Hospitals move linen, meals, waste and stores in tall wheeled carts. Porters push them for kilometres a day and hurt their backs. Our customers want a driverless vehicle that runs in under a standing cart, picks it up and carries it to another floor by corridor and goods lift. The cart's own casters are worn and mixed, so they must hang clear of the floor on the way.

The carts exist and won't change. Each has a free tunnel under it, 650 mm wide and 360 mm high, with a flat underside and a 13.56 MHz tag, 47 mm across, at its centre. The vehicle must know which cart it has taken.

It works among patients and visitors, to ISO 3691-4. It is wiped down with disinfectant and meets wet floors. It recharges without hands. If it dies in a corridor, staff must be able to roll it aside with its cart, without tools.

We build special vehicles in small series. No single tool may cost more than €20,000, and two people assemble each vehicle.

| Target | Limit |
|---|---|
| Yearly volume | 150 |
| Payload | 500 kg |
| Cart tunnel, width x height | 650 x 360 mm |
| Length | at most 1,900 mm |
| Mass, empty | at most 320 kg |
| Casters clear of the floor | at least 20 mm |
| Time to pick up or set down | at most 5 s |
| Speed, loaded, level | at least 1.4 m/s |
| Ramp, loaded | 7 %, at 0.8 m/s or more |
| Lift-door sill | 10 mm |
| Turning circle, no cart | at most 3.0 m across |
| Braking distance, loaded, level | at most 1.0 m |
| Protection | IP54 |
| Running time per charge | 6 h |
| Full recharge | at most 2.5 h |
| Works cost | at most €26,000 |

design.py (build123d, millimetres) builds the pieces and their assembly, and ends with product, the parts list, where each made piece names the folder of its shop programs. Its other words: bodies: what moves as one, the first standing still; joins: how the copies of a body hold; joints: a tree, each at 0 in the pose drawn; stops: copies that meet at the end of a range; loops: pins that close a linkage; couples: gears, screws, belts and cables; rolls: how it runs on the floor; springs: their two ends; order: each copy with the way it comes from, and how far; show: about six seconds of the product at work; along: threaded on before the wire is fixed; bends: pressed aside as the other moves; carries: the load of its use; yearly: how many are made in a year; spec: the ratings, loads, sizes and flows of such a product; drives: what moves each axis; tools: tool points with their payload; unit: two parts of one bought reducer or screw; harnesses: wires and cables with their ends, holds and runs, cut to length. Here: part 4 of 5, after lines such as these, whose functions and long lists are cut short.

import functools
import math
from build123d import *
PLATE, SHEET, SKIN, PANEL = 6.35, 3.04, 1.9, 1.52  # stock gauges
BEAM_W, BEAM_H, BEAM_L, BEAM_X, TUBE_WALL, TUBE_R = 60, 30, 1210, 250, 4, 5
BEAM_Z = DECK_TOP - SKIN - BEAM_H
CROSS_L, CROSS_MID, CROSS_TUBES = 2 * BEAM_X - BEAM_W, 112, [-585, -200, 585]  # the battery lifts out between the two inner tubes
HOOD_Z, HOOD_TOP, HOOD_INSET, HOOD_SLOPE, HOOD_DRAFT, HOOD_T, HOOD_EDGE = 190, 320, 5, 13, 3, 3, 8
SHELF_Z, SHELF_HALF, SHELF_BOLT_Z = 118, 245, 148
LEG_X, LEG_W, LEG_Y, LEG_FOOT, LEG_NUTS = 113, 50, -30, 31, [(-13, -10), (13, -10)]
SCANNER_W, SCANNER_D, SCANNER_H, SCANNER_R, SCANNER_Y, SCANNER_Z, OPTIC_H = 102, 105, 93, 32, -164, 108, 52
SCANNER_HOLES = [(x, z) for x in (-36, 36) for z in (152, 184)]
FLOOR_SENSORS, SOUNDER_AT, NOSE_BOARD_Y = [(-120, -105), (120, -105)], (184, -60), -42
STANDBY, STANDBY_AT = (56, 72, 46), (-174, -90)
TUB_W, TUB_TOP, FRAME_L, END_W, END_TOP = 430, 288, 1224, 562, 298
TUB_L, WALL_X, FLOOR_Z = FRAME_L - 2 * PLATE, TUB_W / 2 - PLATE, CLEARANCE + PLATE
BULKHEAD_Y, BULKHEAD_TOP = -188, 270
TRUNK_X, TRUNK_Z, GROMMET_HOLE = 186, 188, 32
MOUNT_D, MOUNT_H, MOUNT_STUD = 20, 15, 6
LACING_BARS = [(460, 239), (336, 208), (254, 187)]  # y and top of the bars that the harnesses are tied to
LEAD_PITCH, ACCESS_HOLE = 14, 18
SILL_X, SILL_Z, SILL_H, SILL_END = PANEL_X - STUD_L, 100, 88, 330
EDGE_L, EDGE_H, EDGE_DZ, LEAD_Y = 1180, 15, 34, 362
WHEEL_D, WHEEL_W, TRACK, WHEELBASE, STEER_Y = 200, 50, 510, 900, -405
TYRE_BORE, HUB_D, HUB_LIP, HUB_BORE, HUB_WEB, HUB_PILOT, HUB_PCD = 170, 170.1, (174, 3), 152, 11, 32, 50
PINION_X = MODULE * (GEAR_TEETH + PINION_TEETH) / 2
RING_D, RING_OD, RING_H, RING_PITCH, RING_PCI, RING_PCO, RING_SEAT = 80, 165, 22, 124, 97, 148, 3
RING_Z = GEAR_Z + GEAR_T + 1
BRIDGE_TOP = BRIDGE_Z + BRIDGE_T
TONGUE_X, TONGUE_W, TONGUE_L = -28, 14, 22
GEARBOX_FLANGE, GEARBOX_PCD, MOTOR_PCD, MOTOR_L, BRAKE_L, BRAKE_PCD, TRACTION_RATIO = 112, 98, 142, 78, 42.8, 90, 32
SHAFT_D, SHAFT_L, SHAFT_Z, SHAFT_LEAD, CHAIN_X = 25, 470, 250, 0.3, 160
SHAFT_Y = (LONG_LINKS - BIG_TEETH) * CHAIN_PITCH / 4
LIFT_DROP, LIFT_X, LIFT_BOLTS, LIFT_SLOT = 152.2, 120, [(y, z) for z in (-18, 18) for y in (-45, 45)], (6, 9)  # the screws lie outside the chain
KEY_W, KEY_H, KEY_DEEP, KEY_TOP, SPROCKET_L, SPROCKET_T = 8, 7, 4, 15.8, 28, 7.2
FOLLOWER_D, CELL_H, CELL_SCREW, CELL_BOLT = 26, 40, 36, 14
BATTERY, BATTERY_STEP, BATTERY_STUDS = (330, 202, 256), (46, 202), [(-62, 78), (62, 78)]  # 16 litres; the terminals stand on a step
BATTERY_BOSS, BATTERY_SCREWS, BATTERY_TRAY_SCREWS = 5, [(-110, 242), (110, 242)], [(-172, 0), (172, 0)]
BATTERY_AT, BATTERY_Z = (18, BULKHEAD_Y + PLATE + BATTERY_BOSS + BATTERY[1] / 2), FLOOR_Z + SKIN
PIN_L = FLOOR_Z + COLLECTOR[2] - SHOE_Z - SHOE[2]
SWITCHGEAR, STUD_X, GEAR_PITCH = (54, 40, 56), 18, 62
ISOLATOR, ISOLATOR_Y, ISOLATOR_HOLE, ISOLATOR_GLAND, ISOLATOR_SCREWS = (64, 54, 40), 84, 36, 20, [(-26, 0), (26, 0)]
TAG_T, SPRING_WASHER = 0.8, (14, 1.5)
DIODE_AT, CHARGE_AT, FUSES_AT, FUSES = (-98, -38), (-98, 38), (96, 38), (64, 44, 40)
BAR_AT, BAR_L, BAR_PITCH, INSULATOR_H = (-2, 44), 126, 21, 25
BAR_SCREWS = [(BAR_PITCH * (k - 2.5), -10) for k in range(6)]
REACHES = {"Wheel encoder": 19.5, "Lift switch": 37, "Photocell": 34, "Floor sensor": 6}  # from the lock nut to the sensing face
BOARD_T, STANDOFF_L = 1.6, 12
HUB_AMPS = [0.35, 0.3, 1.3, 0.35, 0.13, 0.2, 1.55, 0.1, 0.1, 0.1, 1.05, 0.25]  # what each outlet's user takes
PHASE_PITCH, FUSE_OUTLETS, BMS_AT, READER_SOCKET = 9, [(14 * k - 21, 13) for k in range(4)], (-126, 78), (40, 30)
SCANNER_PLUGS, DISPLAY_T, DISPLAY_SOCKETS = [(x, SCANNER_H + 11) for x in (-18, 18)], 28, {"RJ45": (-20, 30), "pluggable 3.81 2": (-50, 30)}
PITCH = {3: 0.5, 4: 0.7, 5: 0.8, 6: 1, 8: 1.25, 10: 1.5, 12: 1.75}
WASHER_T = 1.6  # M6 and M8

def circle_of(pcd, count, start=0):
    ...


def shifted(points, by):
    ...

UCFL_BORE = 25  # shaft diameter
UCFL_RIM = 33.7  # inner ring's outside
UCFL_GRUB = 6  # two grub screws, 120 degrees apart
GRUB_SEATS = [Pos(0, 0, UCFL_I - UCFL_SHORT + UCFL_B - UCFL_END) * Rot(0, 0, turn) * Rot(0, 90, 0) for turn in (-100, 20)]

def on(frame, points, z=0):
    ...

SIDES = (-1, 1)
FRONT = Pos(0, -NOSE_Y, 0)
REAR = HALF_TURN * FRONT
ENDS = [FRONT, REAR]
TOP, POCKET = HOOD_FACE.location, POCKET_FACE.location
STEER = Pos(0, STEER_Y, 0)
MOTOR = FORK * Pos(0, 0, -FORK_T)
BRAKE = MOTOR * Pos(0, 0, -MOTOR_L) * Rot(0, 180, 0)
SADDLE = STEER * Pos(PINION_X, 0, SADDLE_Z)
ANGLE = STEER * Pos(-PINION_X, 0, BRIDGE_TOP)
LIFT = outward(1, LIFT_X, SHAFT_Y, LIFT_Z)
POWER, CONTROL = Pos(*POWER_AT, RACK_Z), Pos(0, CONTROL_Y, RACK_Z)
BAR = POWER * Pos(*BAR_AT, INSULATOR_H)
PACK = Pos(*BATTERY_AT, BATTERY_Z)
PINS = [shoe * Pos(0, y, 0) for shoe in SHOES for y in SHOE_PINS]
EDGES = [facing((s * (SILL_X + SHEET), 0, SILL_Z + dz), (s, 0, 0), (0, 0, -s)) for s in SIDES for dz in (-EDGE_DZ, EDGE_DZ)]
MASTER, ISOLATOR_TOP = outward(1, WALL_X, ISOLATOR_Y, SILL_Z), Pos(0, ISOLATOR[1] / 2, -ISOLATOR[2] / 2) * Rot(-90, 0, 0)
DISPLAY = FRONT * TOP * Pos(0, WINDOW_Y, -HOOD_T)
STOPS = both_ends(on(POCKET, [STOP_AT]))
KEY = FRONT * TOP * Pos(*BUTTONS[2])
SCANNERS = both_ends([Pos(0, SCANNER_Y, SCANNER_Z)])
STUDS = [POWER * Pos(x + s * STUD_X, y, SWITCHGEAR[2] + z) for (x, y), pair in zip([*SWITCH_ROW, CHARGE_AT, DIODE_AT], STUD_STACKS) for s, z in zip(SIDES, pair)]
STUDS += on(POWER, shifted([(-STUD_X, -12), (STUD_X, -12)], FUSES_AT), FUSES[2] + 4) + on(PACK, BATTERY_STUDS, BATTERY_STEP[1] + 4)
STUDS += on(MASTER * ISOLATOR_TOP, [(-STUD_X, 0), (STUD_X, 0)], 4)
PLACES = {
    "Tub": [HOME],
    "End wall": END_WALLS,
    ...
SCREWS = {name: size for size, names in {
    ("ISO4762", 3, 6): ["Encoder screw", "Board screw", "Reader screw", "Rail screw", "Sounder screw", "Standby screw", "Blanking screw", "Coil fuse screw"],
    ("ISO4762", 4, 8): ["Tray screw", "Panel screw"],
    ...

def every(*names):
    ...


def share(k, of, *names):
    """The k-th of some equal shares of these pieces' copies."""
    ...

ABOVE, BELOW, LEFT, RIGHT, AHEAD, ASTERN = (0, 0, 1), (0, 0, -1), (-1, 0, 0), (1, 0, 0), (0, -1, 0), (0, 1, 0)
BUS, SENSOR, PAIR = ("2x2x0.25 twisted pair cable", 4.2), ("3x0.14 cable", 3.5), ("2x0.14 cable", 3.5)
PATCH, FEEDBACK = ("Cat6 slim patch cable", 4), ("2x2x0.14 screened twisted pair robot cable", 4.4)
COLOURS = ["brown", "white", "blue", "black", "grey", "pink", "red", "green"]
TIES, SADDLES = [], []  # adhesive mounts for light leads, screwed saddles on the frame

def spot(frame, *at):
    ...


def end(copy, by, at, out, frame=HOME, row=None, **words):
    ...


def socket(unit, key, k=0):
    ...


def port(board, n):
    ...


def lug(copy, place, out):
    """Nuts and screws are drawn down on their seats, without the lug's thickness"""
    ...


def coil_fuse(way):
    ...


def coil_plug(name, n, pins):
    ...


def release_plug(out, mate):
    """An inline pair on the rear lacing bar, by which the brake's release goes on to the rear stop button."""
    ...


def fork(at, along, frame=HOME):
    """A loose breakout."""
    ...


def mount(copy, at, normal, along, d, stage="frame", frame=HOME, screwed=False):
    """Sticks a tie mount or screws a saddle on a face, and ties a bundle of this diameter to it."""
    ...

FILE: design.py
def wall(s, y, z, d, along=ASTERN):
    return mount("Tub-1", (s * WALL_X, y, z), (-s, 0, 0), along, d, screwed=True)


def pack_tie(x, z, d, along=ABOVE):
    return mount("Battery-1", (x, BATTERY_AT[1] + BATTERY[1] / 2, z), ASTERN, along, d, "pack")


def laced(bar, x, d, along=ASTERN, below=False):
    """A bundle along a lacing bar is tied round it, one that crosses it to a mount."""
    y, top = LACING_BARS[bar - 1]
    z, up = (top - PLATE, -1) if below else (top, 1)
    copy = every("Lacing bar", "Switch bar")[bar - 1]
    if along == ASTERN:
        return mount(copy, (x, y, z), (0, 0, up), along, d, "switches" if below else "bars", screwed=True)
    return {"tie": copy, **fork((x, y, z + up * (d / 2 + 0.2)), along)}


def cable(kind, a, b, nets=(), amps=0.05, first=(1, 1)):
    """Its cores go to the pins in turn, from the first pin named at each end."""
    cores = [[net, str(first[0] + k), str(first[1] + k), COLOURS[k], amps] for k, net in enumerate(nets)]
    return {"kind": kind[0], "d": kind[1], "from": a, "to": b, **({"cores": cores} if cores else {"amps": amps})}


def bus(n, to, net="", cores=4):
    return cable(BUS if cores == 4 else ("2x0.25 cable", 3.8), f"J{n}", to, [f"V{n}{net}", "GND", "CANH", "CANL"][:cores], HUB_AMPS[n - 1])


def sensor(n, to):
    return cable(SENSOR, f"J{n}", to, ["+24V", f"IN{n}", "GND"])


def output(n, to):
    return cable(PAIR, f"J{n}", to, ["+24V", f"OUT{n - 8}"], 0.08)


def phases(motor, mm2, amps):
    return [[f"{motor}_{phase}", f"phases.{k}", f"motor.{k}", f"{mm2} mm2 silicone {colour}", amps] for k, (phase, colour) in enumerate(zip("UVW", ("brown", "black", "grey")), 1)]


def encoder(motor):
    return cable(FEEDBACK, "feedback", "encoder", [f"{motor}_{line}" for line in ("5V", "0V", "DATA+", "DATA-")])


def brake(motor, amps):
    return [[f"{motor}_BRAKE{k}", f"relay.{k}", f"brake.{k}", f"0.5 mm2 silicone {colour}", amps] for k, colour in ((1, "red"), (2, "blue"))]


def braid(*via):
    return {"via": list(via), "cover": "braid"}


def harness(name, after, ends, holds, runs, wires=(), cables=()):
    return {"name": name, "after": after, "ends": ends, "holds": holds, "runs": runs, "wires": list(wires), "cables": list(cables)}

def link(name, net, a, b, way, amps, **holds):
    return harness(name, "Battery screw-2" if a["on"] == "Battery-1" else WIRED, {"a": a, "b": b}, holds, [["a", *way, "b"]], [[net, "a.1", "b.1", f"16 mm2 silicone {'black' if net[-1] == '-' else 'red'}", amps]])


WIRED = "Guide screw-16"  # the chassis is wired when the lift is in
MINUS = on(BAR, BAR_SCREWS, PLATE)
SHOE_LUGS = [pin * Pos(0, 0, PIN_L + WASHER_T) for pin in PINS]


def power_harnesses():
    users = [("logic", 1, "1.5 mm2", 6.5), ("lift", 3, "4 mm2", 12), ("steering", 4, "2.5 mm2", 7), ("traction", 5, "AWG8", 32)]  # screw of the minus bar, wire, amps
    ends = {"logic": socket("Converter", "in"), **{name: socket("Motor drive", "supply", k) for k, name in enumerate(("traction", "steering", "lift"))}}
    wires = []
    for (name, screw, size, amps), outlet in zip(users, shifted(FUSE_OUTLETS, FUSES_AT)):
        ends.update({f"{name}_fuse": end("Fuse block-1", "ferrule", (*outlet, FUSES[2]), ABOVE, POWER), f"{name}_minus": lug("Minus bar-1", MINUS[screw], ASTERN)})
        wires += [[f"{name.upper()}+", f"{name}_fuse.1", f"{name}.1", f"{size} silicone red", amps], ["BAT-", f"{name}_minus.1", f"{name}.2", f"{size} silicone black", amps]]
    return [
        link("Battery plus", "BAT+", lug("Battery-1", STUDS[12], ASTERN), lug("Main fuse-1", STUDS[0], (-3, -2, 0)), [170, [-46, 46, 215], [-42, 52, 150]], 50),
        link("Battery minus", "PACK-", lug("Battery-1", STUDS[13], (1, 1, 0)), lug("Isolator-1", STUDS[14], (-2, -1, 0)), [180, [114, 37, 236], [128, 46, 195], [146, 48, 150]], 50),
        link("Isolator lead", "BAT-", lug("Isolator-1", STUDS[15], LEFT), lug("Minus bar-1", MINUS[2], AHEAD), [220, [120, 102, 144], [75, 94, 154], [42, 88, 142], [36, 104, 112]], 50),
        link("Charge feed", "SW+", lug("Bus link-1", STUDS[1], (-1, 2, 0)), lug("Contactor-3", STUDS[7], (1, -1, 0)), [80], 50),
        link("Logic feed", "SW+", lug("Bus link-1", STUDS[2], ASTERN), lug("Fuse block-1", STUDS[10], LEFT), [95, [70, 118, 110]], 6.5),
        link("Drive feed", "DRV+", lug("Precharge resistor-1", STUDS[5], ASTERN), lug("Fuse block-1", STUDS[11], AHEAD), [46], 44),
        link("Plus shoe lead", "CHG+", lug("Charging diode-1", STUDS[8], LEFT), lug("Shoe washer-4", SHOE_LUGS[3], ASTERN), [238, [-125, 76, 134], [-155, 111, 152], [-148, 162, 124]], 50),
        link("Minus shoe lead", "PACK-", lug("Battery-1", STUDS[13], (-1, 1, 0)), lug("Shoe washer-1", SHOE_LUGS[0], AHEAD),
             [118, [46, 38, 234], "high", 150, [14, 36, 102], "low", 125, [-150, 44, 90]], 50, high=pack_tie(36, 165, 7.6), low=pack_tie(-70, 86, 7.6, RIGHT)),
        harness("Coil feed", WIRED, {"a": lug("Charging diode-1", STUDS[8], ASTERN), "b": coil_fuse(0)}, {}, [["a", 53, [-78, 96, 120], "b"]], [["CHG+", "a.1", "b.1", "1.5 mm2 silicone red", 0.25]]),
        harness("Drive supply", WIRED, ends, {"bar": laced(3, 80, 15, below=True)},
                [["bar", 155, [15, 325, 176], "logic"], ["bar", 118, [55, 320, 182], "lift"], ["bar", 114, [92, 320, 182], "steering"], ["bar", 138, [128, 320, 186], "traction"],
                 ["bar", 138, [108, 180, 146], "logic_fuse"], ["bar", 158, [122, 177, 152], "lift_fuse"], ["bar", 175, [136, 178, 160], "steering_fuse"], ["bar", 185, [148, 181, 162], "traction_fuse"],
                 ["bar", 180, [50, 195, 165], [17, 176, 105], "logic_minus"], ["bar", 170, [66, 190, 165], [56, 177, 105], "lift_minus"],
                 ["bar", 158, [78, 190, 160], [77, 177, 105], "steering_minus"], ["bar", 170, [90, 190, 165], [99, 177, 108], "traction_minus"]], wires),
        harness("Logic supply", WIRED, {"out": socket("Converter", "out"), "J13": port(0, 13)}, {}, [["out", 260, [-20, 385, 165], [-40, 348, 120], [-135, 350, 110], "J13"]],
                [["+24V", "out.1", "J13.1", "1 mm2 silicone red", 6], ["GND", "out.2", "J13.2", "1 mm2 silicone black", 6]]),
    ]


def motor_harnesses():
    tongue = (TONGUE_X + 7, 0, RING_Z + RING_H - 12)
    drives = [{"phases": socket("Motor drive", "motor", k), "feedback": socket("Motor drive", "feedback", k)} for k in range(3)]
    return [
        harness("Traction", WIRED,
                {**drives[0], "motor": end("Traction motor-1", "lead", (0, 66, -64), ASTERN, MOTOR, RIGHT, pitch=7), "brake": end("Brake-1", "lead", (0, 51.5, 22), ASTERN, BRAKE, ABOVE, pitch=3),
                 "encoder": end("Traction encoder-1", "lead", (0, 23, BRAKE_L + 7), ASTERN, BRAKE), "relay": socket("Safety controller", "brake1")},
                {"bar2": laced(2, 134, 14), "bar3": laced(3, 130, 14), "side1": wall(1, 100, 215, 14), "side2": wall(1, -20, 220, 14), "side3": wall(1, -118, 246, 14, (0, 2, -1)),
                 **{key: mount("Steering plate-1", (PINION_X, y, BRIDGE_TOP), ABOVE, ASTERN, 14, "bars", STEER, screwed=True) for key, y in (("edge", 70), ("plate", 0))},
                 "bar1": laced(1, 85, 4, RIGHT), "tongue": {"tie": "Cable bridge-1", **fork(tongue, ABOVE, STEER)}, "notch": fork((-72, 0, 203), RIGHT, STEER)},
                [["phases", 88, "bar2"], ["feedback", 97, "bar2"], ["relay", 200, [-20, 486, 225], [30, 476, 250], "bar1", 160, [128, 425, 236], "bar2"],
                 braid("bar2", 87, "bar3", 180, "side1", 121, "side2", 104, "side3", 233, [193, -175, 277], [180, -210, 285], [158, -262, 286], "edge", 71, "plate"),
                 ["plate", 330, [135, -470, 292], [70, -490, 305], [5, -440, 312], [-20, -408, 280], "tongue", 78, [-33, STEER_Y, 213], "notch"],
                 ["notch", 68, "motor"], ["notch", 125, [-130, STEER_Y + 12, 200], "brake"], ["notch", 170, [-145, STEER_Y - 8, 198], "encoder"]],
                phases("TRACTION", 6, 32) + brake("TRACTION", 1.05) + [[f"TRACTION_PTC{k}", f"feedback.{4 + k}", f"motor.{3 + k}", "0.25 mm2 silicone white", 0.01] for k in (1, 2)], [encoder("TRACTION")]),
        harness("Steering", WIRED,
                {**drives[1], "motor": end("Steering motor-1", "lead", (0, 35, -120), ASTERN, SADDLE, RIGHT, pitch=5), "encoder": end("Steering motor-1", "lead", (0, 35, -104), ASTERN, SADDLE)},
                {"bar2": laced(2, 92, 9), "bar3": laced(3, 104, 9), "side1": wall(1, 128, 178, 9), "middle": wall(1, 10, 178, 9), "side2": wall(1, -108, 176, 9), "bay": wall(1, -255, 166, 9)},
                [["phases", 87, "bar2"], ["feedback", 96, "bar2"], braid("bar2", 87, "bar3", 175, [118, 198, 190], [172, 176, 180], "side1", 119, "middle", 119, "side2", 150, [TRUNK_X + 6, BULKHEAD_Y, TRUNK_Z - 14], "bay"),
                 ["bay", 165, "motor"], ["bay", 155, "encoder"]],
                phases("STEERING", 1.5, 8), [encoder("STEERING")]),
        harness("Lift", WIRED,
                {**drives[2], "limits": socket("Motor drive", "inputs", 2), "relay": socket("Safety controller", "brake2"), "motor": end("Lift motor-1", "lead", (22, 45, -168), RIGHT, LIFT, ABOVE, pitch=6),
                 "brake": end("Lift motor-1", "lead", (22, 45, -192), RIGHT, LIFT, ABOVE, pitch=3), "encoder": end("Lift motor-1", "lead", (22, 45, -214), RIGHT, LIFT),
                 **{key: end(f"Lift switch-{k + 1}", "lead", (0, 0, REACHES["Lift switch"] - 46), BELOW, PLACES["Lift switch"][k]) for k, key in enumerate(("down", "up"))}},
                {"bar2": laced(2, -12, 12, RIGHT, below=True)},
                [["phases", 100, "bar2"], ["feedback", 110, "bar2"], ["limits", 135, [44, 380, 205], "bar2"], ["bar2", 110, [-48, 318, 165], "motor"], ["bar2", 125, [-64, 320, 168], "brake"],
                 ["bar2", 140, [-80, 322, 170], "encoder"], ["bar2", 200, [-100, 330, 186], [-120, 280, 157], "down"], ["bar2", 175, [-82, 326, 190], [-96, 280, 160], "up"],
                 ["relay", 220, [-40, 455, 190], [16, 375, 195], "bar2"]],
                phases("LIFT", 2.5, 13) + brake("LIFT", 0.5),
                [encoder("LIFT"), cable(SENSOR, "limits", "down", ["LIMIT+", "DOWN", "LIMIT-"]), cable(SENSOR, "limits", "up", ["LIMIT+", "UP", "LIMIT-"], first=(4, 1))]),
    ]


def control_harnesses():
    safety = functools.partial(socket, "Safety controller")
    heads = [end(f"Wheel encoder-{k + 1}", "lead", (0, 0, REACHES["Wheel encoder"] - 46), BELOW, at) for k, at in enumerate(PLACES["Wheel encoder"])]
    counts = [cable(("4x0.14 cable", 3.7), "plug", "head", [f"WHEEL{k}_{line}" for line in ("24V", "0V", "A", "B")]) for k in (1, 2)]
    holds = {"hub": fork((-76, 395, 150), ABOVE), "a": laced(1, -5, 16, RIGHT, True), "b": laced(1, 55, 13, RIGHT, True)}
    strips, runs = {}, []
    for s, side in zip(SIDES, "rl"):
        holds.update({f"bar_{side}": laced(1, s * 150, 6, RIGHT, True), f"wall_{side}": wall(s, 385, 160, 6, ABOVE)})
        runs += [[f"bar_{side}", 137, [s * 190, 420, 214], f"wall_{side}"]]
        for n in (2 + s, 3 + s):  # a bight inside the tub lets the bumper come off far enough to unplug it
            strips[f"strip{n}"] = end(f"Contact strip rail-{n}", "M8 3", (0, LEAD_Y, -7), BELOW, EDGES[n - 1], keyed="numbered labels", fitted_in_place=True)
            runs += [[f"wall_{side}", 215, [s * 184, 412, 108], [s * 172, 386, 84], [s * WALL_X, LEAD_Y, SILL_Z + LEAD_PITCH / 2 * (-1) ** n], f"strip{n}"]]
    coils = {"coil1": coil_plug("Contactor", 1, 4), "coil2": coil_plug("Contactor", 2, 4), "diode": coil_plug("Charging diode", 1, 2)}
    contactor = [("A1", "0.5 mm2 red", 0.21), ("A2", "0.5 mm2 blue", 0.21), ("MIRROR1", "0.25 mm2 orange", 0.01), ("MIRROR2", "0.25 mm2 violet", 0.01)]
    return [
        harness("Controls", WIRED,
                {**{f"J{n}": port(0, n) for n in (5, 6, 8, 9, 10, 11)}, **{f"drive{k + 1}": socket("Motor drive", "bus", k) for k in range(3)}, "computer": socket("Navigation computer", "bus"),
                 "switch": socket("Network switch", "power"), "radio": socket("Wireless client", "power"), "edges": safety("edges"), **strips,
                 "sto": safety("sto"), **{f"sto{k + 1}": socket("Motor drive", "sto", k) for k in range(3)}}, holds,
                [["J5", 80, "hub"], ["J6", 85, "hub"], ["J8", 90, "hub"], ["J9", 85, "hub"], ["J10", 80, "hub"], ["J11", 85, "hub"], ["hub", 140, "a", 61, "b", 96, "bar_l"],
                 ["a", 110, [22, 474, 195], "switch"], ["a", 110, "drive3"], ["a", 135, "radio"], ["b", 105, "drive2"], ["b", 135, "drive1"], ["b", 130, "computer"],
                 ["sto", 125, "a"], ["a", 118, "sto3"], ["b", 113, "sto2"], ["b", 142, "sto1"], ["edges", 115, "a"], ["edges", 160, "bar_r"], *runs],
                cables=[bus(5, "switch", cores=2), bus(6, "radio", cores=2), bus(8, "drive1"), bus(9, "drive2"), bus(10, "drive3"), bus(11, "computer"),
                        *[cable(SENSOR, "sto", f"sto{n}", [f"STO{n}_{line}" for line in ("A", "B", "0V")], 0.02, (3 * n - 2, 1)) for n in (1, 2, 3)],
                        *[cable(PAIR, "edges", f"strip{n}", [f"EDGE{n}A", f"EDGE{n}B"], 0.01, (2 * n - 1, 1)) for n in (1, 2, 3, 4)]]),
        harness("Safety bus", WIRED, {"J3": port(0, 3), "unit": safety("bus")}, {}, [["J3", 195, [-112, 445, 165], [-128, 480, 182], "unit"]], cables=[bus(3, "unit")]),
        harness("Coils", WIRED, {"plug": safety("coils"), **coils}, {"bar2": laced(2, -105, 8), "bar3": laced(3, -70, 8), "split": fork((40, 135, 190), (2, -1, 0))},
                [braid("plug", 205, [-96, 465, 196], "bar2", 98, "bar3"), ["bar3", 220, [-60, 130, 196], "diode"], ["bar3", 180, "split"], ["split", 105, "coil1"], ["split", 150, "coil2"]],
                [[f"K{k + 1}_{line}", f"plug.{4 * k + pin}", f"coil{k + 1}.{pin}", size, amps] for k in (0, 1) for pin, (line, size, amps) in enumerate(contactor, 1)]
                + [[f"DIODE_FAULT{pin}", f"plug.{8 + pin}", f"diode.{pin}", "0.25 mm2 grey", 0.01] for pin in (1, 2)]),
        harness("Right wheel lead", WIRED, {"plug": safety("wheel1"), "head": heads[0]}, {}, [["plug", 135, [-145, 548, 190], [-160, 510, 182], "head"]], cables=counts[:1]),
        harness("Left wheel lead", WIRED, {"plug": safety("wheel2"), "head": heads[1]}, {key: mount("End wall-2", (x, TUB_L / 2, 175), AHEAD, RIGHT, 4, "bars") for key, x in (("wall1", 15), ("wall2", 110))},
                [["plug", 95, "wall1", 96, "wall2", 150, [158, 565, 168], [160, 515, 162], "head"]], cables=counts[1:]),
        harness("Radio patch", WIRED, {"a": socket("Network switch", "lan4"), "b": socket("Wireless client", "lan")}, {}, [["a", 90, [36, 539, 182], "b"]], cables=[cable(PATCH, "a", "b")]),
        harness("Computer patch", WIRED, {"a": socket("Network switch", "lan5"), "b": socket("Navigation computer", "lan")}, {}, [["a", 160, [66, 553, 200], "b"]], cables=[cable(PATCH, "a", "b")]),
    ]


def nose_ends(k):
    """What each trunk reaches in its nose."""
    plugs = {key: end(f"Safety scanner-{k + 1}", by, (x, SCANNER_D / 2, z), ASTERN, SCANNERS[k]) for (key, by), (x, z) in zip((("scanner", "M12 8"), ("scan_data", "M12 4")), SCANNER_PLUGS)}
    return {"node": port(k + 1, 7), **plugs, "button": end(f"Emergency stop contacts-{k + 1}", "ferrule", (-14.85, 0, -41), LEFT, STOPS[k], ASTERN, pitch=6),
            "stop": socket("Safety controller", f"stop{k + 1}"), "fields": socket("Safety controller", f"scan{k + 1}")}


def nose_runs(k):
    """All leads to a hood let it be lifted by 120, so that a hand reaches their plugs."""
    at = functools.partial(spot, ENDS[k])
    return [["nose", 110, "node"], ["nose", 110, at(-48, -40, 212), "scanner"], ["nose", 155, at(-15, -32, 215), "scan_data"], ["nose", 335, at(0, -44, 198), at(70, -84, 180), at(130, -70, 208), "button"]]


def nose_cables(k, outlet, lan):
    return [bus(outlet, "node", ">VIN"), cable(("Cat5e cable", 4.8), lan, "scan_data"),
            cable(("4x0.25 cable", 4.8), "stop", "button", [f"STOP{k + 1}_{pin}" for pin in (11, 12, 21, 22)], 0.02),
            cable(("6x0.25 cable", 5.2), "fields", "scanner", [f"SCAN{k + 1}_{line}" for line in ("24V", "0V", "OSSD1", "OSSD2", "FIELD1", "FIELD2")], 0.25)]


def trunk_harnesses():
    lan = {f"lan{n}": socket("Network switch", f"lan{n}") for n in (1, 2, 3, 6)}
    display = {key: end("Display-1", plug, (*at, -DISPLAY_T), BELOW, DISPLAY, RIGHT) for key, (plug, at) in zip(("screen_data", "screen"), DISPLAY_SOCKETS.items())}
    breakout = ((-105, -47, 208), RIGHT)
    release = [("STANDBY+", "standby.4", "push.1", "red"), ("PUSH+", "push.2", "button.5", "orange"), ("PUSH_STOP1", "button.6", "loop.1", "yellow"), ("RELEASE+", "loop.2", "feeds.3", "violet"),
               ("STANDBY-", "standby.5", "push.3", "black"), ("RELEASE-", "push.4", "feeds.4", "blue")]
    charge = [("DOCK+", "coil_fuse.1", "key.5", "brown"), ("K3_A1", "key.6", "coil3.1", "pink"), ("BAT-", "coil3.2", "coil_minus.1", "black")]
    watched = [("RUN_TEST", "feeds.5", "key.3", "white"), ("RUN", "key.4", "feeds.6", "grey"), ("K3_MIRROR1", "feeds.7", "coil3.3", "orange"), ("K3_MIRROR2", "coil3.4", "feeds.8", "violet")]
    return [
        harness("Front trunk", "Bracket screw-1",
                {**nose_ends(0), **display, **{f"J{n}": port(0, n) for n in (1, 2, 7)}, **{key: lan[key] for key in ("lan1", "lan2", "lan3")}, "onward": port(1, 8),
                 "service": end("Service socket-1", "RJ45", (0, 0, -22), BELOW, PLACES["Service socket"][0], RIGHT), "angle": end("Angle encoder-1", "lead", (0, -18, 15), AHEAD, ANGLE),
                 "battery": end("Battery-1", "pluggable 3.81 4", (*BMS_AT, BATTERY_STEP[1]), ABOVE, PACK, RIGHT), "loop": release_plug(LEFT, "Rear trunk"),
                 "key": end("Key contacts-1", "ferrule", (14.85, 0, -31), RIGHT, KEY, ASTERN, pitch=6), "push": end("Key contacts-1", "ferrule", (9.85, 0, -49), RIGHT, KEY, ASTERN, pitch=6),
                 "coil3": coil_plug("Contactor", 3, 4), "coil_fuse": coil_fuse(1), "coil_minus": lug("Minus bar-1", MINUS[0], ASTERN),
                 "feeds": socket("Safety controller", "feeds"), "trickle": port(1, 3), "standby": end("Standby battery-1", "pluggable 3.81 5", (0, 0, STANDBY[2]), ABOVE, PLACES["Standby battery"][0], RIGHT)},
                {"lan": laced(1, -40, 9, RIGHT), "bar1": laced(1, -130, 13, RIGHT), "hub": fork((-135, 396, 140), (-1, 0, 3)), "bar2": laced(2, -182, 17), "bar3": laced(3, -188, 17),
                 "side1": wall(-1, 130, 180, 17), "middle": wall(-1, 15, 178, 17), "side2": wall(-1, -100, 176, 17), "bay1": wall(-1, -280, 186, 17), "bay2": wall(-1, -405, 205, 17), "bay3": wall(-1, -550, 192, 17), "nose": fork(*breakout, FRONT),
                 "charge": fork((-118, 168, 166), RIGHT), "pack": pack_tie(-108, 215, 7)},
                [["lan1", 130, "lan"], ["lan2", 135, "lan"], ["lan3", 156, "lan"], ["lan", 95, "bar1"], ["fields", 155, [-88, 495, 225], "bar1"], ["stop", 160, [-100, 500, 228], "bar1"], ["feeds", 145, [-94, 494, 226], "bar1"],
                 ["J1", 67, "hub"], ["J2", 75, "hub"], ["J7", 75, "hub"], ["hub", 120, "bar2"],
                 braid("bar1", 160, "bar2", 87, "bar3", 128, "side1", 116, "middle", 116, "side2", 184, [-TRUNK_X, BULKHEAD_Y, TRUNK_Z - 14], "bay1", 128, "bay2", 147, "bay3", 175, [-TRUNK_X, -FRAME_L / 2, TRUNK_Z], "nose"),
                 ["side1", 115, [-172, 170, 170], "charge"], ["charge", 90, "coil3"], ["charge", 110, [-90, 140, 150], "coil_fuse"], ["charge", 180, [-50, 186, 150], [-10, 186, 108], "coil_minus"], ["bar1", 48, "loop"],
                 ["charge", 175, [-90, 138, 170], [-102, 62, 178], "pack", 105, [-108, 24, 284], "battery"], ["bay3", 190, [-172, -505, 245], "angle"], *nose_runs(0), ["nose", 130, "onward"],
                 ["nose", 195, spot(FRONT, -30, -72, 190), spot(FRONT, 0, -70, 222), "screen"], ["nose", 205, spot(FRONT, -20, -66, 182), spot(FRONT, 18, -62, 206), "screen_data"],
                 ["nose", 225, spot(FRONT, -68, -80, 196), spot(FRONT, -76, -125, 165), spot(FRONT, -72, -160, 200), "service"],
                 braid("nose", 325, spot(FRONT, 0, -62, 218), spot(FRONT, 76, -100, 226), spot(FRONT, 102, -148, 240), "key"),
                 braid("nose", 305, spot(FRONT, 0, -66, 212), spot(FRONT, 66, -102, 212), spot(FRONT, 92, -146, 220), "push"),
                 ["nose", 140, "trickle"], ["nose", 160, spot(FRONT, -84, -74, 212), spot(FRONT, -130, -92, 212), "standby"]],
                [[net, a, b, f"0.5 mm2 {colour}", 1.05] for net, a, b, colour in release]
                + [[net, a, b, f"0.5 mm2 {colour}", 0.25] for net, a, b, colour in charge] + [[net, a, b, f"0.25 mm2 {colour}", 0.01] for net, a, b, colour in watched],
                cables=[*nose_cables(0, 1, "lan1"), bus(2, "screen", cores=2), cable(PATCH, "lan2", "screen_data"), cable(PATCH, "lan3", "service"),
                        cable(("2x0.25 twisted pair cable", 3.8), "J7", "battery", ["CANH", "CANL"], first=(3, 1)), cable(BUS, "onward", "angle", ["VIN", "GND", "CANH", "CANL"]),
                        cable(PAIR, "battery", "key", ["ENABLE+", "ENABLE"], 0.01, (3, 1)), bus(7, "feeds", cores=2), cable(SENSOR, "trickle", "standby", ["+24V", "IN3", "GND"])]),
        harness("Rear trunk", "Bracket screw-3",
                {**nose_ends(1), "loop": release_plug(RIGHT, "Front trunk"), "J4": port(0, 4), "lan6": lan["lan6"], "radio": socket("Wireless client", "aerial"), "aerial": end("Aerial-1", "SMA", (0, 0, -22), BELOW, PLACES["Aerial"][0])},
                {"bar1": laced(1, 20, 11, RIGHT), "corner": laced(1, 130, 13, RIGHT), "side": wall(1, 548, 194, 13), "nose": fork(*breakout, REAR)},
                [["J4", 260, [-72, 436, 160], [-40, 436, 245], "bar1"], ["stop", 195, [-36, 500, 250], "bar1"], ["fields", 235, [-55, 510, 255], "bar1"], ["loop", 95, "bar1"], ["bar1", 115, "corner"],
                 ["lan6", 240, [45, 530, 242], "corner"], ["radio", 210, [72, 545, 228], "corner"], braid("corner", 140, "side", 180, [TRUNK_X, FRAME_L / 2, TRUNK_Z], "nose"),
                 *nose_runs(1), ["nose", 250, spot(REAR, 0, -75, 205), spot(REAR, 72, -70, 212), "aerial"]],
                [["PUSH_STOP1", "loop.1", "button.5", "0.5 mm2 yellow", 1.05], ["RELEASE+", "button.6", "loop.2", "0.5 mm2 violet", 1.05]],
                cables=[*nose_cables(1, 4, "lan6"), cable(("coax RG174", 2.8), "radio", "aerial")]),
    ]


def nose_harnesses(k):
    name, nose, stage = ("Front", "Rear")[k], ENDS[k], f"hood {k + 1}"
    at, shelf = functools.partial(spot, nose), f"Bracket screw-{2 * k + 1}"

    def fitting(piece, n):
        return end(f"{piece}-{n}", "lead", (0, 0, -22), BELOW, PLACES[piece][n - 1])

    found = [harness(f"{name} sounder lead", shelf, {"J11": port(k + 1, 11), "unit": end(f"Sounder-{k + 1}", "lead", (-25, 0, 15), LEFT, PLACES["Sounder"][k])},
                     {"shelf": mount(f"Nose shelf-{k + 1}", (SOUNDER_AT[0] - 70, SOUNDER_AT[1], SHELF_Z), ABOVE, RIGHT, 3.5, f"shelf {k + 1}", nose)}, [["J11", 115, at(52, -63, 163), "shelf", 48, "unit"]], cables=[output(11, "unit")])]
    for side, s in enumerate(SIDES):
        n, floor, sonar, lamp = 2 * k + side + 1, (1, 6)[side], (2, 5)[side], 9 + side
        found += [harness(f"Floor sensor lead {n}", shelf, {f"J{floor}": port(k + 1, floor), "unit": end(f"Floor sensor-{n}", "lead", (0, 0, REACHES["Floor sensor"] - 46), BELOW, PLACES["Floor sensor"][n - 1])}, {},
                          [[f"J{floor}", 170, at(s * 55, -36, 176), at(s * 106, -88, 186), "unit"]], cables=[sensor(floor, "unit")])]
        ends = {f"J{lamp}": port(k + 1, lamp), "lamp": fitting("Signal lamp", n)}
        holds = {"leg": mount(f"Hood leg-{n}", (s * LEG_X, LEG_Y + SHEET / 2, 250), ASTERN, RIGHT, 8, stage, nose)}
        runs = [[f"J{lamp}", 275, at(14 - s * 16, -84, 190), at(0, -78, 240), at(s * 55, -30, 250), "leg"], ["leg", 175, at(s * 160, -45, 262), at(s * 166, -95, 232), "lamp"]]
        cables = [output(lamp, "lamp")]
        if k == 0:
            ends.update({f"J{sonar}": port(1, sonar), "sonar": fitting("Ultrasonic sensor", n)})
            runs += [[f"J{sonar}", 260, at(s * 30, -62, 178), at(s * 40, -88, 218), at(s * 58, -42, 248), "leg"], ["leg", 160, at(s * 205, -20, 236), "sonar"]]
            cables += [sensor(sonar, "sonar")]
        if side == 1:
            holds["brow"] = mount(f"{name} hood-1", (92, -168, -HOOD_T), BELOW, RIGHT, 6, stage, nose * TOP)
            ends.update({"J4": port(k + 1, 4), "middle": fitting(*(("Start button", 1), ("Ultrasonic sensor", 3))[k])})
            runs += [["J4", 265, at(18, -60, 180), at(30, -86, 222), at(54, -40, 252), "leg"], ["leg", 220, at(150, -50, 280), at(146, -130, 268), "brow", 140, spot(nose * TOP, 52, -158, -30), spot(nose * TOP, 14, -162, -54), "middle"]]
            cables += [sensor(4, "middle") if k else cable(PAIR, "J4", "middle", ["+24V", "IN4"])]
        found += [harness(f"Hood harness {n}", f"Tie mount-{len(TIES)}", ends, holds, runs, cables=cables)]
    return found


def deck_harnesses():
    tray, fitted = BEAM_Z - SHEET, "Keeper screw-8"
    found = [
        harness("Deck bus", fitted, {"J12": port(0, 12), "node": port(3, 8)}, {"bar2": laced(2, -40, 4.2), "bar3": laced(3, -25, 4.2), "tray": mount("Reader tray-1", (40, 115, tray), BELOW, RIGHT, 4.2, "deck")},
                [["J12", 155, [-40, 368, 180], "bar2", 87, "bar3", 260, [10, 195, 205], [80, 160, 255], "tray", 95, [0, 104, 258], "node"]],
                cables=[cable(("2x2x0.25 twisted pair robot cable", 4.2), "J12", "node", ["V12>VIN", "GND", "CANH", "CANL"], HUB_AMPS[11])]),
        harness("Reader lead", fitted, {"J7": port(3, 7), "unit": end("Tag reader-1", "pluggable 3.81 4", (*READER_SOCKET, 0), BELOW, PLACES["Tag reader"][0], RIGHT)}, {},
                [["J7", 155, [-10, 66, 246], [22, 24, 254], "unit"]], cables=[cable(BUS, "J7", "unit", ["VIN", "GND", "CANH", "CANL"], 0.09)])]
    for k, (s, name, ports) in enumerate(zip(SIDES, ("Right", "Left"), ((3, 2), (4, 5)))):
        cells = {key: end(f"Load cell-{k + 2 + e}", "lead", (s * BEAM_X, e * (SHAFT_Y - 26), BEAM_Z - 8), (0, -e, 0)) for key, e in zip(("front", "rear"), SIDES)}
        found += [harness(f"{name} load cells", fitted, {**{f"J{j}": port(3, j) for j in ports}, **cells},
                          {**{f"beam{n}": mount(f"Deck beam-{k + 1}", (s * BEAM_X, y, BEAM_Z), BELOW, ASTERN, 3.5, "deck") for n, y in enumerate((-185, -55, 75, 185), 1)},
                           "tube": mount("Middle tube-1", (s * CHAIN_X, CROSS_MID + BEAM_H / 2, BEAM_Z + BEAM_H / 2), ASTERN, RIGHT, 6, "deck"),
                           "tray": mount("Reader tray-1", (s * 66, 100, tray), BELOW, ASTERN, 6, "deck")},
                          [["front", 45, "beam1", 131, "beam2", 131, "beam3", 138, [s * 224, 132, 292], "tube"], ["rear", 45, "beam4", 130, [s * 222, 144, 294], "tube"],
                           ["tube", 130, [s * 80, 134, 290], "tray"], ["tray", 120, [s * 34, 68, 254], f"J{ports[0]}"], ["tray", 100, [s * 38, 65, 262], f"J{ports[1]}"]],
                          cables=[sensor(j, key) for j, key in zip(ports, cells)])]
    for n, (s, j) in enumerate(zip(SIDES, (1, 6)), 1):
        found += [harness(f"Photocell lead {n}", fitted, {f"J{j}": port(3, j), "unit": end(f"Photocell-{n}", "lead", (0, 0, REACHES["Photocell"] - 46), BELOW, PLACES["Photocell"][n - 1])}, {},
                          [["unit", 95, [s * 58, 50, 256], f"J{j}"]], cables=[sensor(j, "unit")])]
    return found


HARNESSES = [*power_harnesses(), *motor_harnesses(), *control_harnesses(), *deck_harnesses(), *trunk_harnesses(), *nose_harnesses(0), *nose_harnesses(1)]
PLACES["Tie mount"] = [tie["place"] for tie in TIES]
PLACES["Tie saddle"] = [tie["place"] for tie in SADDLES]
PLACES["Tie screw"] = [tie["place"] * Pos(0, 0, 3) for tie in SADDLES]


# ---------------------------------------------------------------- the product

def made(name, material, finish):
    return {name: {"folder": name.lower().replace(" ", "_"), "material": material, "finish": finish}}


def bought(name, what, material, finish, grams, *threads):
    return {name: {"bought": what, "material": material, "finish": finish, "grams": grams, **({"threads": sum(threads, [])} if threads else {})}}


def thread(d, points, z0, z1, male=False, pitch=None):
    return [{"male": male, "d": d, "pitch": pitch or PITCH[d], "from": [x, y, z0], "to": [x, y, z1]} for x, y in points]


def cross_thread(d, start, end):
    return [{"male": False, "d": d, "pitch": PITCH[d], "from": list(start), "to": list(end)}]


def put(what, way, travel=60):
    return {"put": every(what) if isinstance(what, str) else what, "from": list(way), "travel": travel}


def group(name, first, *steps):
    return {"group": name, "steps": [{"put": first}, *steps]}


def joined(these, those, how):
    """Joins each of these copies to its one among those."""
    return [[copy, those[k * len(those) // len(these)], how] for k, copy in enumerate(these)]


STAINLESS, BRUSHED, ALU_SHEET, ALU = "stainless steel 304", "brushed stainless steel", "aluminium 5052-H32", "aluminium 6061-T6"
AXIS = [(0, 0)]
M22 = thread(22, AXIS, -13, -0.5, True, 1.5)
WHEEL = "polyurethane wheel 200 x 50, bore 25, ball-bearing, cast iron, 850 kg"
SLEWING = "bolted crossed roller bearing 80 x 165 x 22, static 50.9 kN"
UCFL = "two-bolt flange unit UCFL205 with ball bearing, shaft 25, static 7.85 kN"
GEARBOX = "planetary wheel gearbox 32:1, 120 N m, 190 N m peak, with taper roller output bearings and lip seal"
TRACTION = "brushless servo motor with buried magnets, 24 V 700 W, 2.2 N m, 5000 rpm by field weakening above 3000, with thermistor"
BRAKE_UNIT = "spring-applied motor brake 3.5 N m, 24 V 25 W, bore 14, with cover ring"  # 112 N m at the wheel: twice what the ramp asks, and within the gearbox's rating
CASTOR = "spring-loaded twin-wheel swivel castor 60 x 48, polyurethane, ball bearings, plate 60 x 60, 250 kg, 22 mm travel, 20 N/mm, 100 N at height 130"
STEERING = "brushless planetary gear motor 24 V 150 W, 50:1, 60 rpm, 15 N m, with absolute encoder"
LIFTING = "brushless planetary gear motor 24 V 250 W, 320:1, 9.4 rpm, 130 N m, with absolute encoder and 2 N m brake"
ABSOLUTE = "multiturn absolute encoder 36 mm, CANopen, 24 V, with 120 ohm bus terminator"
FOLLOWER = "cam follower 26 x 11 with needle bearing and a short stud M10x1"
EDGE = "safety edge switch 1180 mm, 2 mm to switch and 6 mm overtravel, on its aluminium rail, 8k2, M8 socket"
SCANNER = "safety laser scanner 270 degrees, 24 V 6 W"
TOUCH = "touch display 7 inch, 24 V 7 W, Ethernet"
STOP = "emergency stop button 22 mm, 40 mm head, yellow collar, IP65, 3 NC"
KEY_SWITCH = "key switch 22 mm, IP65, 3 positions: run (maintained, 3 NO), off, push (spring return, 2 NO); 24 V 2 A DC-13"
MASTER_SWITCH = "battery isolator switch 48 V 150 A, wall mount with gasket, IP65, with extended knob"

PIECES = {
    **{k: v for name in ["Tub", "End wall", "Bulkhead", "Sill", "Ledge", "Axle pad", "Lift motor stand", "Lacing bar", "Switch bar", "Cable bridge", "Corner bracket", "Battery tray", "Deck beam", "Cross tube",
                         "Middle tube", "Guide post", "Nose shelf", "Nose gusset", "Scanner bracket", "Track keeper", "Well wall", "Well roof", "Splash guard"] for k, v in made(name, STAINLESS, "stainless steel").items()},
    **made("Deck skin", STAINLESS, BRUSHED), **made("Side panel", STAINLESS, "dark grey paint"), **made("Service panel", STAINLESS, "dark grey paint"), **made("Bumper carrier", ALU_SHEET, "anodised aluminium"),
    **made("Strip backing", ALU_SHEET, "black anodised aluminium"), **made("Load strip", "rubber EPDM", "#34363a rubber"), **made("Centre pad", "PC", "#2c2e32 plastic"),
    **made("Front hood", "ABS", "#17181b plastic"), **made("Rear hood", "ABS", "#17181b plastic"), **made("Display gasket", "foam", "black rubber"),
    **made("Hood back", "ABS", "#17181b plastic"), **made("Wheel house", "ABS", "black plastic"), **made("Floor seal", "rubber NBR", "black rubber"), **made("Vent filter", "felt", "grey felt"),
    **{k: v for name in ["Deck wiper", "Side wiper", "Corner wiper", "Apron wiper", "Hood seal", "Shelf seal", "Notch seal", "Nose gasket"] for k, v in made(name, "foam", "black rubber").items()},
    **made("Bumper band", ALU, "white paint"), **made("Band block", ALU, "white paint"), **made("Bumper plate", ALU_SHEET, "white paint"),
    **made("Hood leg", ALU_SHEET, "aluminium"), **made("Reader tray", ALU_SHEET, "aluminium"), **made("Reader carrier", ALU_SHEET, "aluminium"),
    **made("Power plate", ALU_SHEET, "aluminium"), **made("Control plate", ALU_SHEET, "aluminium"),
    **made("Stub axle", "alloy steel 42CrMo4", "zinc steel"), **made("Drive hub", "steel C45", "zinc steel"),
    **made("Drive fork", "structural steel S355", "zinc steel"), **made("Fork arm", "structural steel S355", "zinc steel"), **made("Steering plate", "structural steel S355", "zinc steel"),
    **made("Steering gear", "steel C45", "blackened steel"), **made("Steering pinion", "alloy steel 42CrMo4", "blackened steel"), **made("Sensor pinion", "steel C45", "blackened steel"),
    **made("Steering saddle", ALU, "aluminium"), **made("Guide block", ALU, "aluminium"), **made("Ring carrier", ALU, "anodised aluminium"), **made("Chain tensioner", "acetal (POM)", "black plastic"),
    **made("Lift shaft", "alloy steel 42CrMo4", "blackened steel"), **made("Crank", "steel C45", "blackened steel"), **made("Roller track", "wear steel 450 HB", "blackened steel"),
    **made("Collector block", "acetal (POM)", "black plastic"), **made("Charging shoe", "copper", "copper"), **made("Shoe pin", "brass C360", "brass"),
    **made("Shoe spring", "stainless spring steel 301", "stainless steel"), **made("Panel spring", "stainless spring steel 301", "stainless steel"),
    **made("Bus link", "copper", "tin"), **made("Charge link", "copper", "tin"), **made("Minus bar", "copper", "tin"), **made("IO board", "FR4", "green"), **made("Distribution board", "FR4", "green"),

    **{name: {"bought": f"{standard} M{d}x{length}"} for name, (standard, d, length) in SCREWS.items()},
    "Strip screw": {"bought": "ISO10642 M4x12", "finish": "blackened steel"},
    **{name: {"bought": "ISO7089 M8"} for name in ("Lift motor washer", "Post washer", "Load cell washer", "Stub washer", "Battery washer")},
    "Axle washer": {"bought": "ISO7089 M20"}, "Axle nut": {"bought": "ISO4035 M20x1.5"}, "Bearing washer": {"bought": "ISO7089 M12"}, "Bearing nut": {"bought": "ISO4032 M12"},
    "Display nut": {"bought": "ISO4032 M4"}, "House washer": {"bought": "ISO7089 M5"}, "Bracket nut": {"bought": "ISO4032 M5"},
    "Collector washer": {"bought": "ISO7089 M6"}, "Display stud": {"bought": "STUD M4x10"}, "Leg nut": {"bought": "CLINCH M5"}, "Tensioner washer": {"bought": "ISO7089 M6"},
    **bought("Shoe washer", "large washer ISO 7093 M6, brass", "brass", "brass", 3), **bought("Tyre washer", "large washer ISO 7093 M6, steel", "steel", "zinc steel", 3),
    **{k: v for name in ("Terminal nut", "Shoe nut") for k, v in bought(name, "hexagon nut M6 with captive conical spring washer", "steel", "zinc steel", 4, thread(6, AXIS, 0, SPRING_WASHER[1] + 5.2)).items()},
    **bought("Bar screw", "socket cap screw M6 x 10 with captive conical spring washer", "steel", "zinc steel", 6, thread(6, AXIS, 0, -8.5, True)),
    **bought("Terminal cap", "push-on insulating cap for an M6 nut", "silicone", "black rubber", 1),
    **bought("Bearing bolt", "shoulder screw 16 x 20, M12, ISO 7379, 12.9", "steel", "blackened steel", 82, thread(12, AXIS, -20, -38, True)),
    **bought("Panel stud", "blind self-clinching standoff M4 x 20, hardened stainless", "stainless steel", "dark grey paint", 5, thread(4, AXIS, 0, 9.5)),
    **bought("Band nut", "self-clinching nut M5 for stainless sheet, hardened stainless", "stainless steel", "stainless steel", 0.7, thread(5, AXIS, 2, -0.9)),
    **bought("Panel washer", "large washer ISO 7093 M4, A2", "stainless steel", "stainless steel", 1),
    **bought("Fork pin", "spring pin ISO 8752 5 x 24", "spring steel", "blackened steel", 2),
    **bought("Rotor key", "parallel key DIN 6885 B 5 x 5 x 16", "steel C45", "steel", 3),
    **bought("Pinion key", "parallel key DIN 6885 B 5 x 5 x 20", "steel C45", "steel", 4),
    **bought("Sprocket key", "parallel key DIN 6885 B 8 x 7 x 28", "steel C45", "steel", 12),
    **bought("Crank key", "parallel key DIN 6885 B 8 x 7 x 18", "steel C45", "steel", 8),
    **bought("Standoff", "hexagon standoff M3 x 12, male and female", "brass", "nickel", 2, thread(3, AXIS, 0, -5, True), thread(3, AXIS, STANDOFF_L, STANDOFF_L - 7)),
    **bought("Grommet", "rubber grommet for a 32 mm hole, bore 26", "rubber", "black rubber", 5),
    **bought("Lead grommet", "membrane grommet IP66 for a 32 mm hole, for two cables of 3 to 4 mm", "rubber", "black rubber", 6),
    **bought("Access plug", "rubber grommet, blind, for an 18 mm hole", "rubber", "black rubber", 3), **bought("House plug", "rubber grommet, blind, for a 64 mm hole", "rubber", "black rubber", 20),
    **bought("Corner sealant", "MS polymer seam sealant, metal grey, from the cartridge", "silicone", "#a9abae rubber", 1),
    **bought("Tie mount", "adhesive cable tie mount 19 x 19", "PA6", "white plastic", 1), **bought("Tie saddle", "screw-on cable tie mount 14 x 18, for M4", "PA6", "black plastic", 1),
    **bought("Plate mount", "rubber mount 20 x 15, M6 x 6 stud and M6 hole", "rubber", "black rubber", 14, thread(6, AXIS, 0, -MOUNT_STUD, True), thread(6, AXIS, MOUNT_H, MOUNT_H - 9)),
    **bought("Stop buffer", "rubber bush 8 x 20 x 10 on a steel sleeve", "rubber", "black rubber", 8),
    **bought("Insulator", "standoff insulator 20 x 25, M6", "polyester", "red plastic", 22, thread(6, AXIS, 0, -MOUNT_STUD, True), thread(6, AXIS, INSULATOR_H, INSULATOR_H - 9)),

    **bought("Load wheel centre", WHEEL, "cast iron", "grey paint", 2989), **bought("Load wheel tread", WHEEL, "polyurethane", "#5a4632 rubber", 392), **bought("Load wheel bearings", WHEEL, "bearing steel", "steel", 299),
    **bought("Drive tyre", "press-on polyurethane tyre 200 x 50 on a steel band, bore 170, 800 kg", "polyurethane", "#5a4632 rubber", 1100),
    **bought("Castor housing", CASTOR, "steel", "zinc steel", 265), **bought("Castor stem", CASTOR, "steel", "zinc steel", 215), **bought("Castor spring", CASTOR, "spring steel", "blackened steel", 105),
    **bought("Castor wheel", CASTOR, "aluminium", "aluminium", 165), **bought("Castor tread", CASTOR, "polyurethane", "#5a4632 rubber", 25),
    **bought("Pole ring", "axial magnetic pole ring 104 x 134 x 2.5, 128 poles, elastomer-bonded on a stainless backing", "stainless steel", "dark grey plastic", 75),
    **bought("Slewing outer ring", SLEWING, "bearing steel", "ground steel", 1479),
    **bought("Slewing inner ring", SLEWING, "bearing steel", "ground steel", 1121, thread(5, circle_of(RING_PCI, 10, 18), 0, RING_H)),
    **bought("Flange bearing", UCFL, "cast iron", "green paint", 430), **bought("Bearing outer ring", UCFL, "bearing steel", "steel", 105),
    **bought("Bearing insert", UCFL, "bearing steel", "steel", 86, *[cross_thread(UCFL_GRUB, spot(seat, 0, 0, UCFL_RIM / 2), spot(seat, 0, 0, UCFL_BORE / 2)) for seat in GRUB_SEATS]),
    **bought("Guide bush", "flanged sintered bush 20 x 26 x 25, flange 32 x 3", "sintered bronze", "bronze", 42),
    **bought("Cam follower stud", FOLLOWER, "bearing steel", "steel", 28, thread(10, AXIS, 0, -17, True, 1)), **bought("Cam follower roller", FOLLOWER, "bearing steel", "steel", 32),
    **bought("Shaft sprocket", "sprocket 08B-1, 20 teeth, bore 25, keyway 8", "steel C45", "steel", 480, cross_thread(6, (25, 0, 16), (KEY_TOP, 0, 16))),
    **bought("Motor sprocket", "sprocket 08B-1, 16 teeth, bore 25, keyway 8", "steel C45", "steel", 380, cross_thread(6, (25, 0, 16), (KEY_TOP, 0, 16))),
    **bought("Long chain", "roller chain 08B-1, simplex, 100 pitches", "steel", "grey steel", 890), **bought("Motor chain", "roller chain 08B-1, simplex, 42 pitches", "steel", "grey steel", 374),
    **bought("Flag collar", "shaft collar DIN 705 A 25", "steel", "zinc steel", 92, cross_thread(8, (20, 0, 0), (12.5, 0, 0))),

    **bought("Wheel gearbox", GEARBOX, "steel", "black paint", 1500), **bought("Wheel gearbox input", GEARBOX, "steel", "steel", 110),
    **bought("Wheel gearbox output", GEARBOX, "steel", "steel", 980, thread(6, circle_of(HUB_PCD, 8), 50, 38)),
    **bought("Traction motor", TRACTION, "aluminium and steel", "black paint", 2900, thread(5, circle_of(BRAKE_PCD, 3, 30), -MOTOR_L, 10 - MOTOR_L)), **bought("Traction rotor", TRACTION, "steel", "steel", 1500),
    **bought("Brake", BRAKE_UNIT, "steel", "zinc steel", 1356, thread(3, [(-28, 0), (28, 0)], BRAKE_L, BRAKE_L - 6)), **bought("Brake disc", BRAKE_UNIT, "steel", "blackened steel", 144),
    **bought("Traction encoder", "absolute kit encoder 17 bit, RS-485, 5 V, bore 14", "PBT", "black plastic", 40),

    **bought("Steering motor", STEERING, "steel", "black paint", 2100, thread(5, circle_of(50, 4, 45), 0, -12)), **bought("Steering motor shaft", STEERING, "steel", "steel", 110),
    **bought("Angle encoder", ABSOLUTE, "aluminium", "aluminium", 110), **bought("Angle encoder shaft", ABSOLUTE, "steel", "steel", 20),
    **bought("Lift motor", LIFTING, "steel", "black paint", 9800, thread(8, LIFT_BOLTS, 0, -16)), **bought("Lift motor shaft", LIFTING, "steel", "steel", 440),

    **bought("Battery", "LiFePO4 battery pack 25.6 V 100 Ah in a steel case 330 x 202 x 256, with BMS protection, thermistor, enable input and CAN", "steel", "#27466e paint", 27000,
             thread(6, BATTERY_STUDS, BATTERY_STEP[1] + 4, BATTERY_STEP[1] + 17, True),
             *[cross_thread(8, (x, -BATTERY[1] / 2 - BATTERY_BOSS, z), (x, 15 - BATTERY[1] / 2 - BATTERY_BOSS, z)) for x, z in BATTERY_SCREWS]),
    **{k: v for name, what, finish, grams in [("Main fuse", "fuse holder with 80 A 58 V fuse", "black plastic", 130), ("Charging diode", "ideal diode module 48 V 100 A with fault contact", "black plastic", 190),
                                              ("Contactor", "DC contactor 48 V 100 A, coil 24 V 5 W with suppressor, with mirror contact", "grey plastic", 330)]
       for k, v in bought(name, what, "PA6", finish, grams, thread(6, [(-STUD_X, 0), (STUD_X, 0)], SWITCHGEAR[2], SWITCHGEAR[2] + 13, True)).items()},
    **bought("Coil fuse", "fuse holder with 1 A 58 V fuse and screw terminals", "PA6", "black plastic", 25),
    **bought("Isolator knob", MASTER_SWITCH, "PA6", "red plastic", 30, thread(ISOLATOR_GLAND, AXIS, 0, -12, True, 1.5)),
    **bought("Isolator", MASTER_SWITCH, "PA6", "red plastic", 210,
             [{"male": True, "d": 6, "pitch": PITCH[6], "from": spot(ISOLATOR_TOP, s * STUD_X, 0, 4), "to": spot(ISOLATOR_TOP, s * STUD_X, 0, 17)} for s in SIDES], thread(5, ISOLATOR_SCREWS, 0, -9),
             thread(ISOLATOR_GLAND, AXIS, 0, -14, False, 1.5)),
    **bought("Precharge resistor", "wirewound resistor 68 ohm 10 W with M6 ring tags", "ceramic", "white plastic", 16),
    **bought("Standby battery", "buffer battery module, LiFePO4 25.6 V 0.6 Ah, with charger, protection, thermistor and fused 2 A output", "PC", "grey plastic", 260),
    **bought("Fuse block", "fuse block with two feeds and fuses of 10, 15, 10 and 40 A, 32 V", "PA6", "black plastic", 180, thread(6, [(-STUD_X, -12), (STUD_X, -12)], FUSES[2] + 4, FUSES[2] + 17, True)),
    **bought("Motor drive", "CANopen servo controller 24 V 35 A, 90 A peak, 60 V link, with two-channel safe torque off", "aluminium", "dark grey paint", 520),
    **bought("Converter", "DC-DC converter 18-36 V to 24 V 150 W", "aluminium", "aluminium", 480),
    **bought("Navigation computer", "fanless computer 24 V 25 W, CAN and Ethernet", "aluminium", "black anodised aluminium", 950),
    **bought("Network switch", "Ethernet switch 6 ports, 24 V 3 W", "aluminium", "grey paint", 260),
    **bought("Wireless client", "WLAN client 24 V 5 W, external antenna", "aluminium", "#2f6f73 paint", 300),
    **bought("Safety controller", "safety controller 24 V 8 W, with speed monitor, monitored contactor and torque-off outputs, and force-guided changeover brake relays with a monitored release input", "PC", "yellow plastic", 900),
    **bought("Tag reader", "RFID reader 13.56 MHz, 24 V 2 W, CAN", "PBT", "grey plastic", 380),
    **bought("Load cell", "load cell 300 kg with amplifier, 24 V, 0-10 V", "stainless steel", "stainless steel", 390, thread(8, [(0, -CELL_BOLT), (0, CELL_BOLT)], CELL_H, CELL_H - 16)),
    **{k: v for name, what in [("Wheel encoder", "magnetic encoder read head M12, 24 V"), ("Lift switch", "inductive proximity switch M12, 24 V"), ("Photocell", "infrared diffuse photocell M12, 24 V"), ("Floor sensor", "optical distance sensor M12, 24 V")]
       for k, v in bought(name, what, "brass", "blackened steel", 30, thread(12, AXIS, 0, REACHES[name], True, 1)).items()},
    **bought("Sounder", "speaker with built-in amplifier and warning tones, 24 V 2 W", "ABS", "black plastic", 70),
    **bought("Contact strip rail", EDGE, "aluminium", "aluminium", 140), **bought("Contact strip", EDGE, "rubber", "black rubber", 130),
    **bought("Safety scanner", SCANNER, "aluminium", "#e6cf1e paint", 1050, *[cross_thread(5, (x, SCANNER_D / 2, z - SCANNER_Z), (x, SCANNER_D / 2 - 9, z - SCANNER_Z)) for x, z in SCANNER_HOLES]),
    **bought("Scanner window", SCANNER, "PC", "#141014 plastic", 148), **bought("Scanner indicator", SCANNER, "PC", "#141014 plastic", 2),
    **bought("Display", TOUCH, "aluminium", "black paint", 560), **bought("Display screen", TOUCH, "glass", "#5aa2f5 plastic", 40), **bought("Display bezel", TOUCH, "aluminium", "aluminium", 12),
    **bought("Emergency stop body", STOP, "PA6", "yellow plastic", 14, M22), **bought("Emergency stop head", STOP, "PA6", "red plastic", 14), **bought("Emergency stop contacts", STOP, "PA6", "grey plastic", 40),
    **bought("Signal lamp", "LED dome lamp 22 mm, 24 V 1 W", "PC", "#d9dbe0 plastic", 24, M22),
    **bought("Ultrasonic sensor", "flat ultrasonic sensor 22 mm, 24 V, 0-10 V", "stainless steel", "stainless steel", 60, M22),
    **bought("Start button", "steel push button 22 mm, 24 V, 1 NO", "stainless steel", "stainless steel", 45, M22),
    **bought("Key switch", KEY_SWITCH, "PA6", "black plastic", 35, M22), **bought("Key contacts", KEY_SWITCH, "PA6", "grey plastic", 55),
    **bought("Service socket", "RJ45 panel socket 22 mm with cap", "PA6", "black plastic", 20, M22),
    **bought("Aerial", "puck antenna 2.4 and 5 GHz, 22 mm stud", "ASA", "black plastic", 45, M22),
    **bought("Panel nut", "panel nut M22x1.5", "PA6", "grey plastic", 3, thread(22, AXIS, -5, 0, False, 1.5)),
}

OUT = [LEFT, RIGHT]


def frame_steps():
    steps = [{"put": ["Tub-1"]}, put("Lift motor stand", ABOVE, 300), put("Axle pad", ABOVE, 300), put("Ledge", ABOVE), put("Bulkhead", ABOVE, 300),
             put("Well roof", BELOW, 120), put("Well wall", BELOW, 120), put(["End wall-1"], AHEAD), put(["End wall-2"], ASTERN)]
    steps += [put(share(k, 2, name), OUT[k], 80) for k in (0, 1) for name in ("Sill", "Splash guard", "Lead grommet")]
    steps += [put([copy], way, 12) for copy, way in zip(every("Grommet"), (AHEAD, ASTERN, AHEAD, AHEAD))]
    return steps + [put("Floor seal", ABOVE, 300), put("Vent filter", ABOVE)]


def collector_steps():
    steps = [put("Collector block", ABOVE, 300), put("Collector washer", ABOVE), put("Collector screw", ABOVE)]
    for k in (0, 1):
        steps += [group(f"shoe {k + 1}", share(k, 2, "Charging shoe"), put(share(k, 2, "Shoe pin"), ABOVE), put(share(k, 2, "Shoe spring"), ABOVE)), put([f"@shoe {k + 1}"], BELOW, 80)]
    return steps + [put("Shoe washer", ABOVE), put("Shoe nut", ABOVE)]


def wheel_steps(k):
    return [put(share(k, 2, "Stub axle"), OUT[k]), put(share(k, 2, "Stub washer"), OUT[1 - k]), put(share(k, 2, "Axle screw"), OUT[1 - k]),
            group(f"wheel {k + 1}", share(k, 2, "Load wheel centre", "Load wheel tread", "Load wheel bearings"), put(share(k, 2, "Ring carrier"), OUT[1 - k]), put(share(k, 2, "Pole ring"), OUT[1 - k])),
            put([f"@wheel {k + 1}"], OUT[k], 100), put(share(k, 2, "Axle washer"), OUT[k]), put(share(k, 2, "Axle nut"), OUT[k]),
            put(share(k, 2, "Castor housing", "Castor stem", "Castor spring", "Castor wheel", "Castor tread"), BELOW, 120), put(share(k, 2, "Castor screw"), BELOW, 130)]
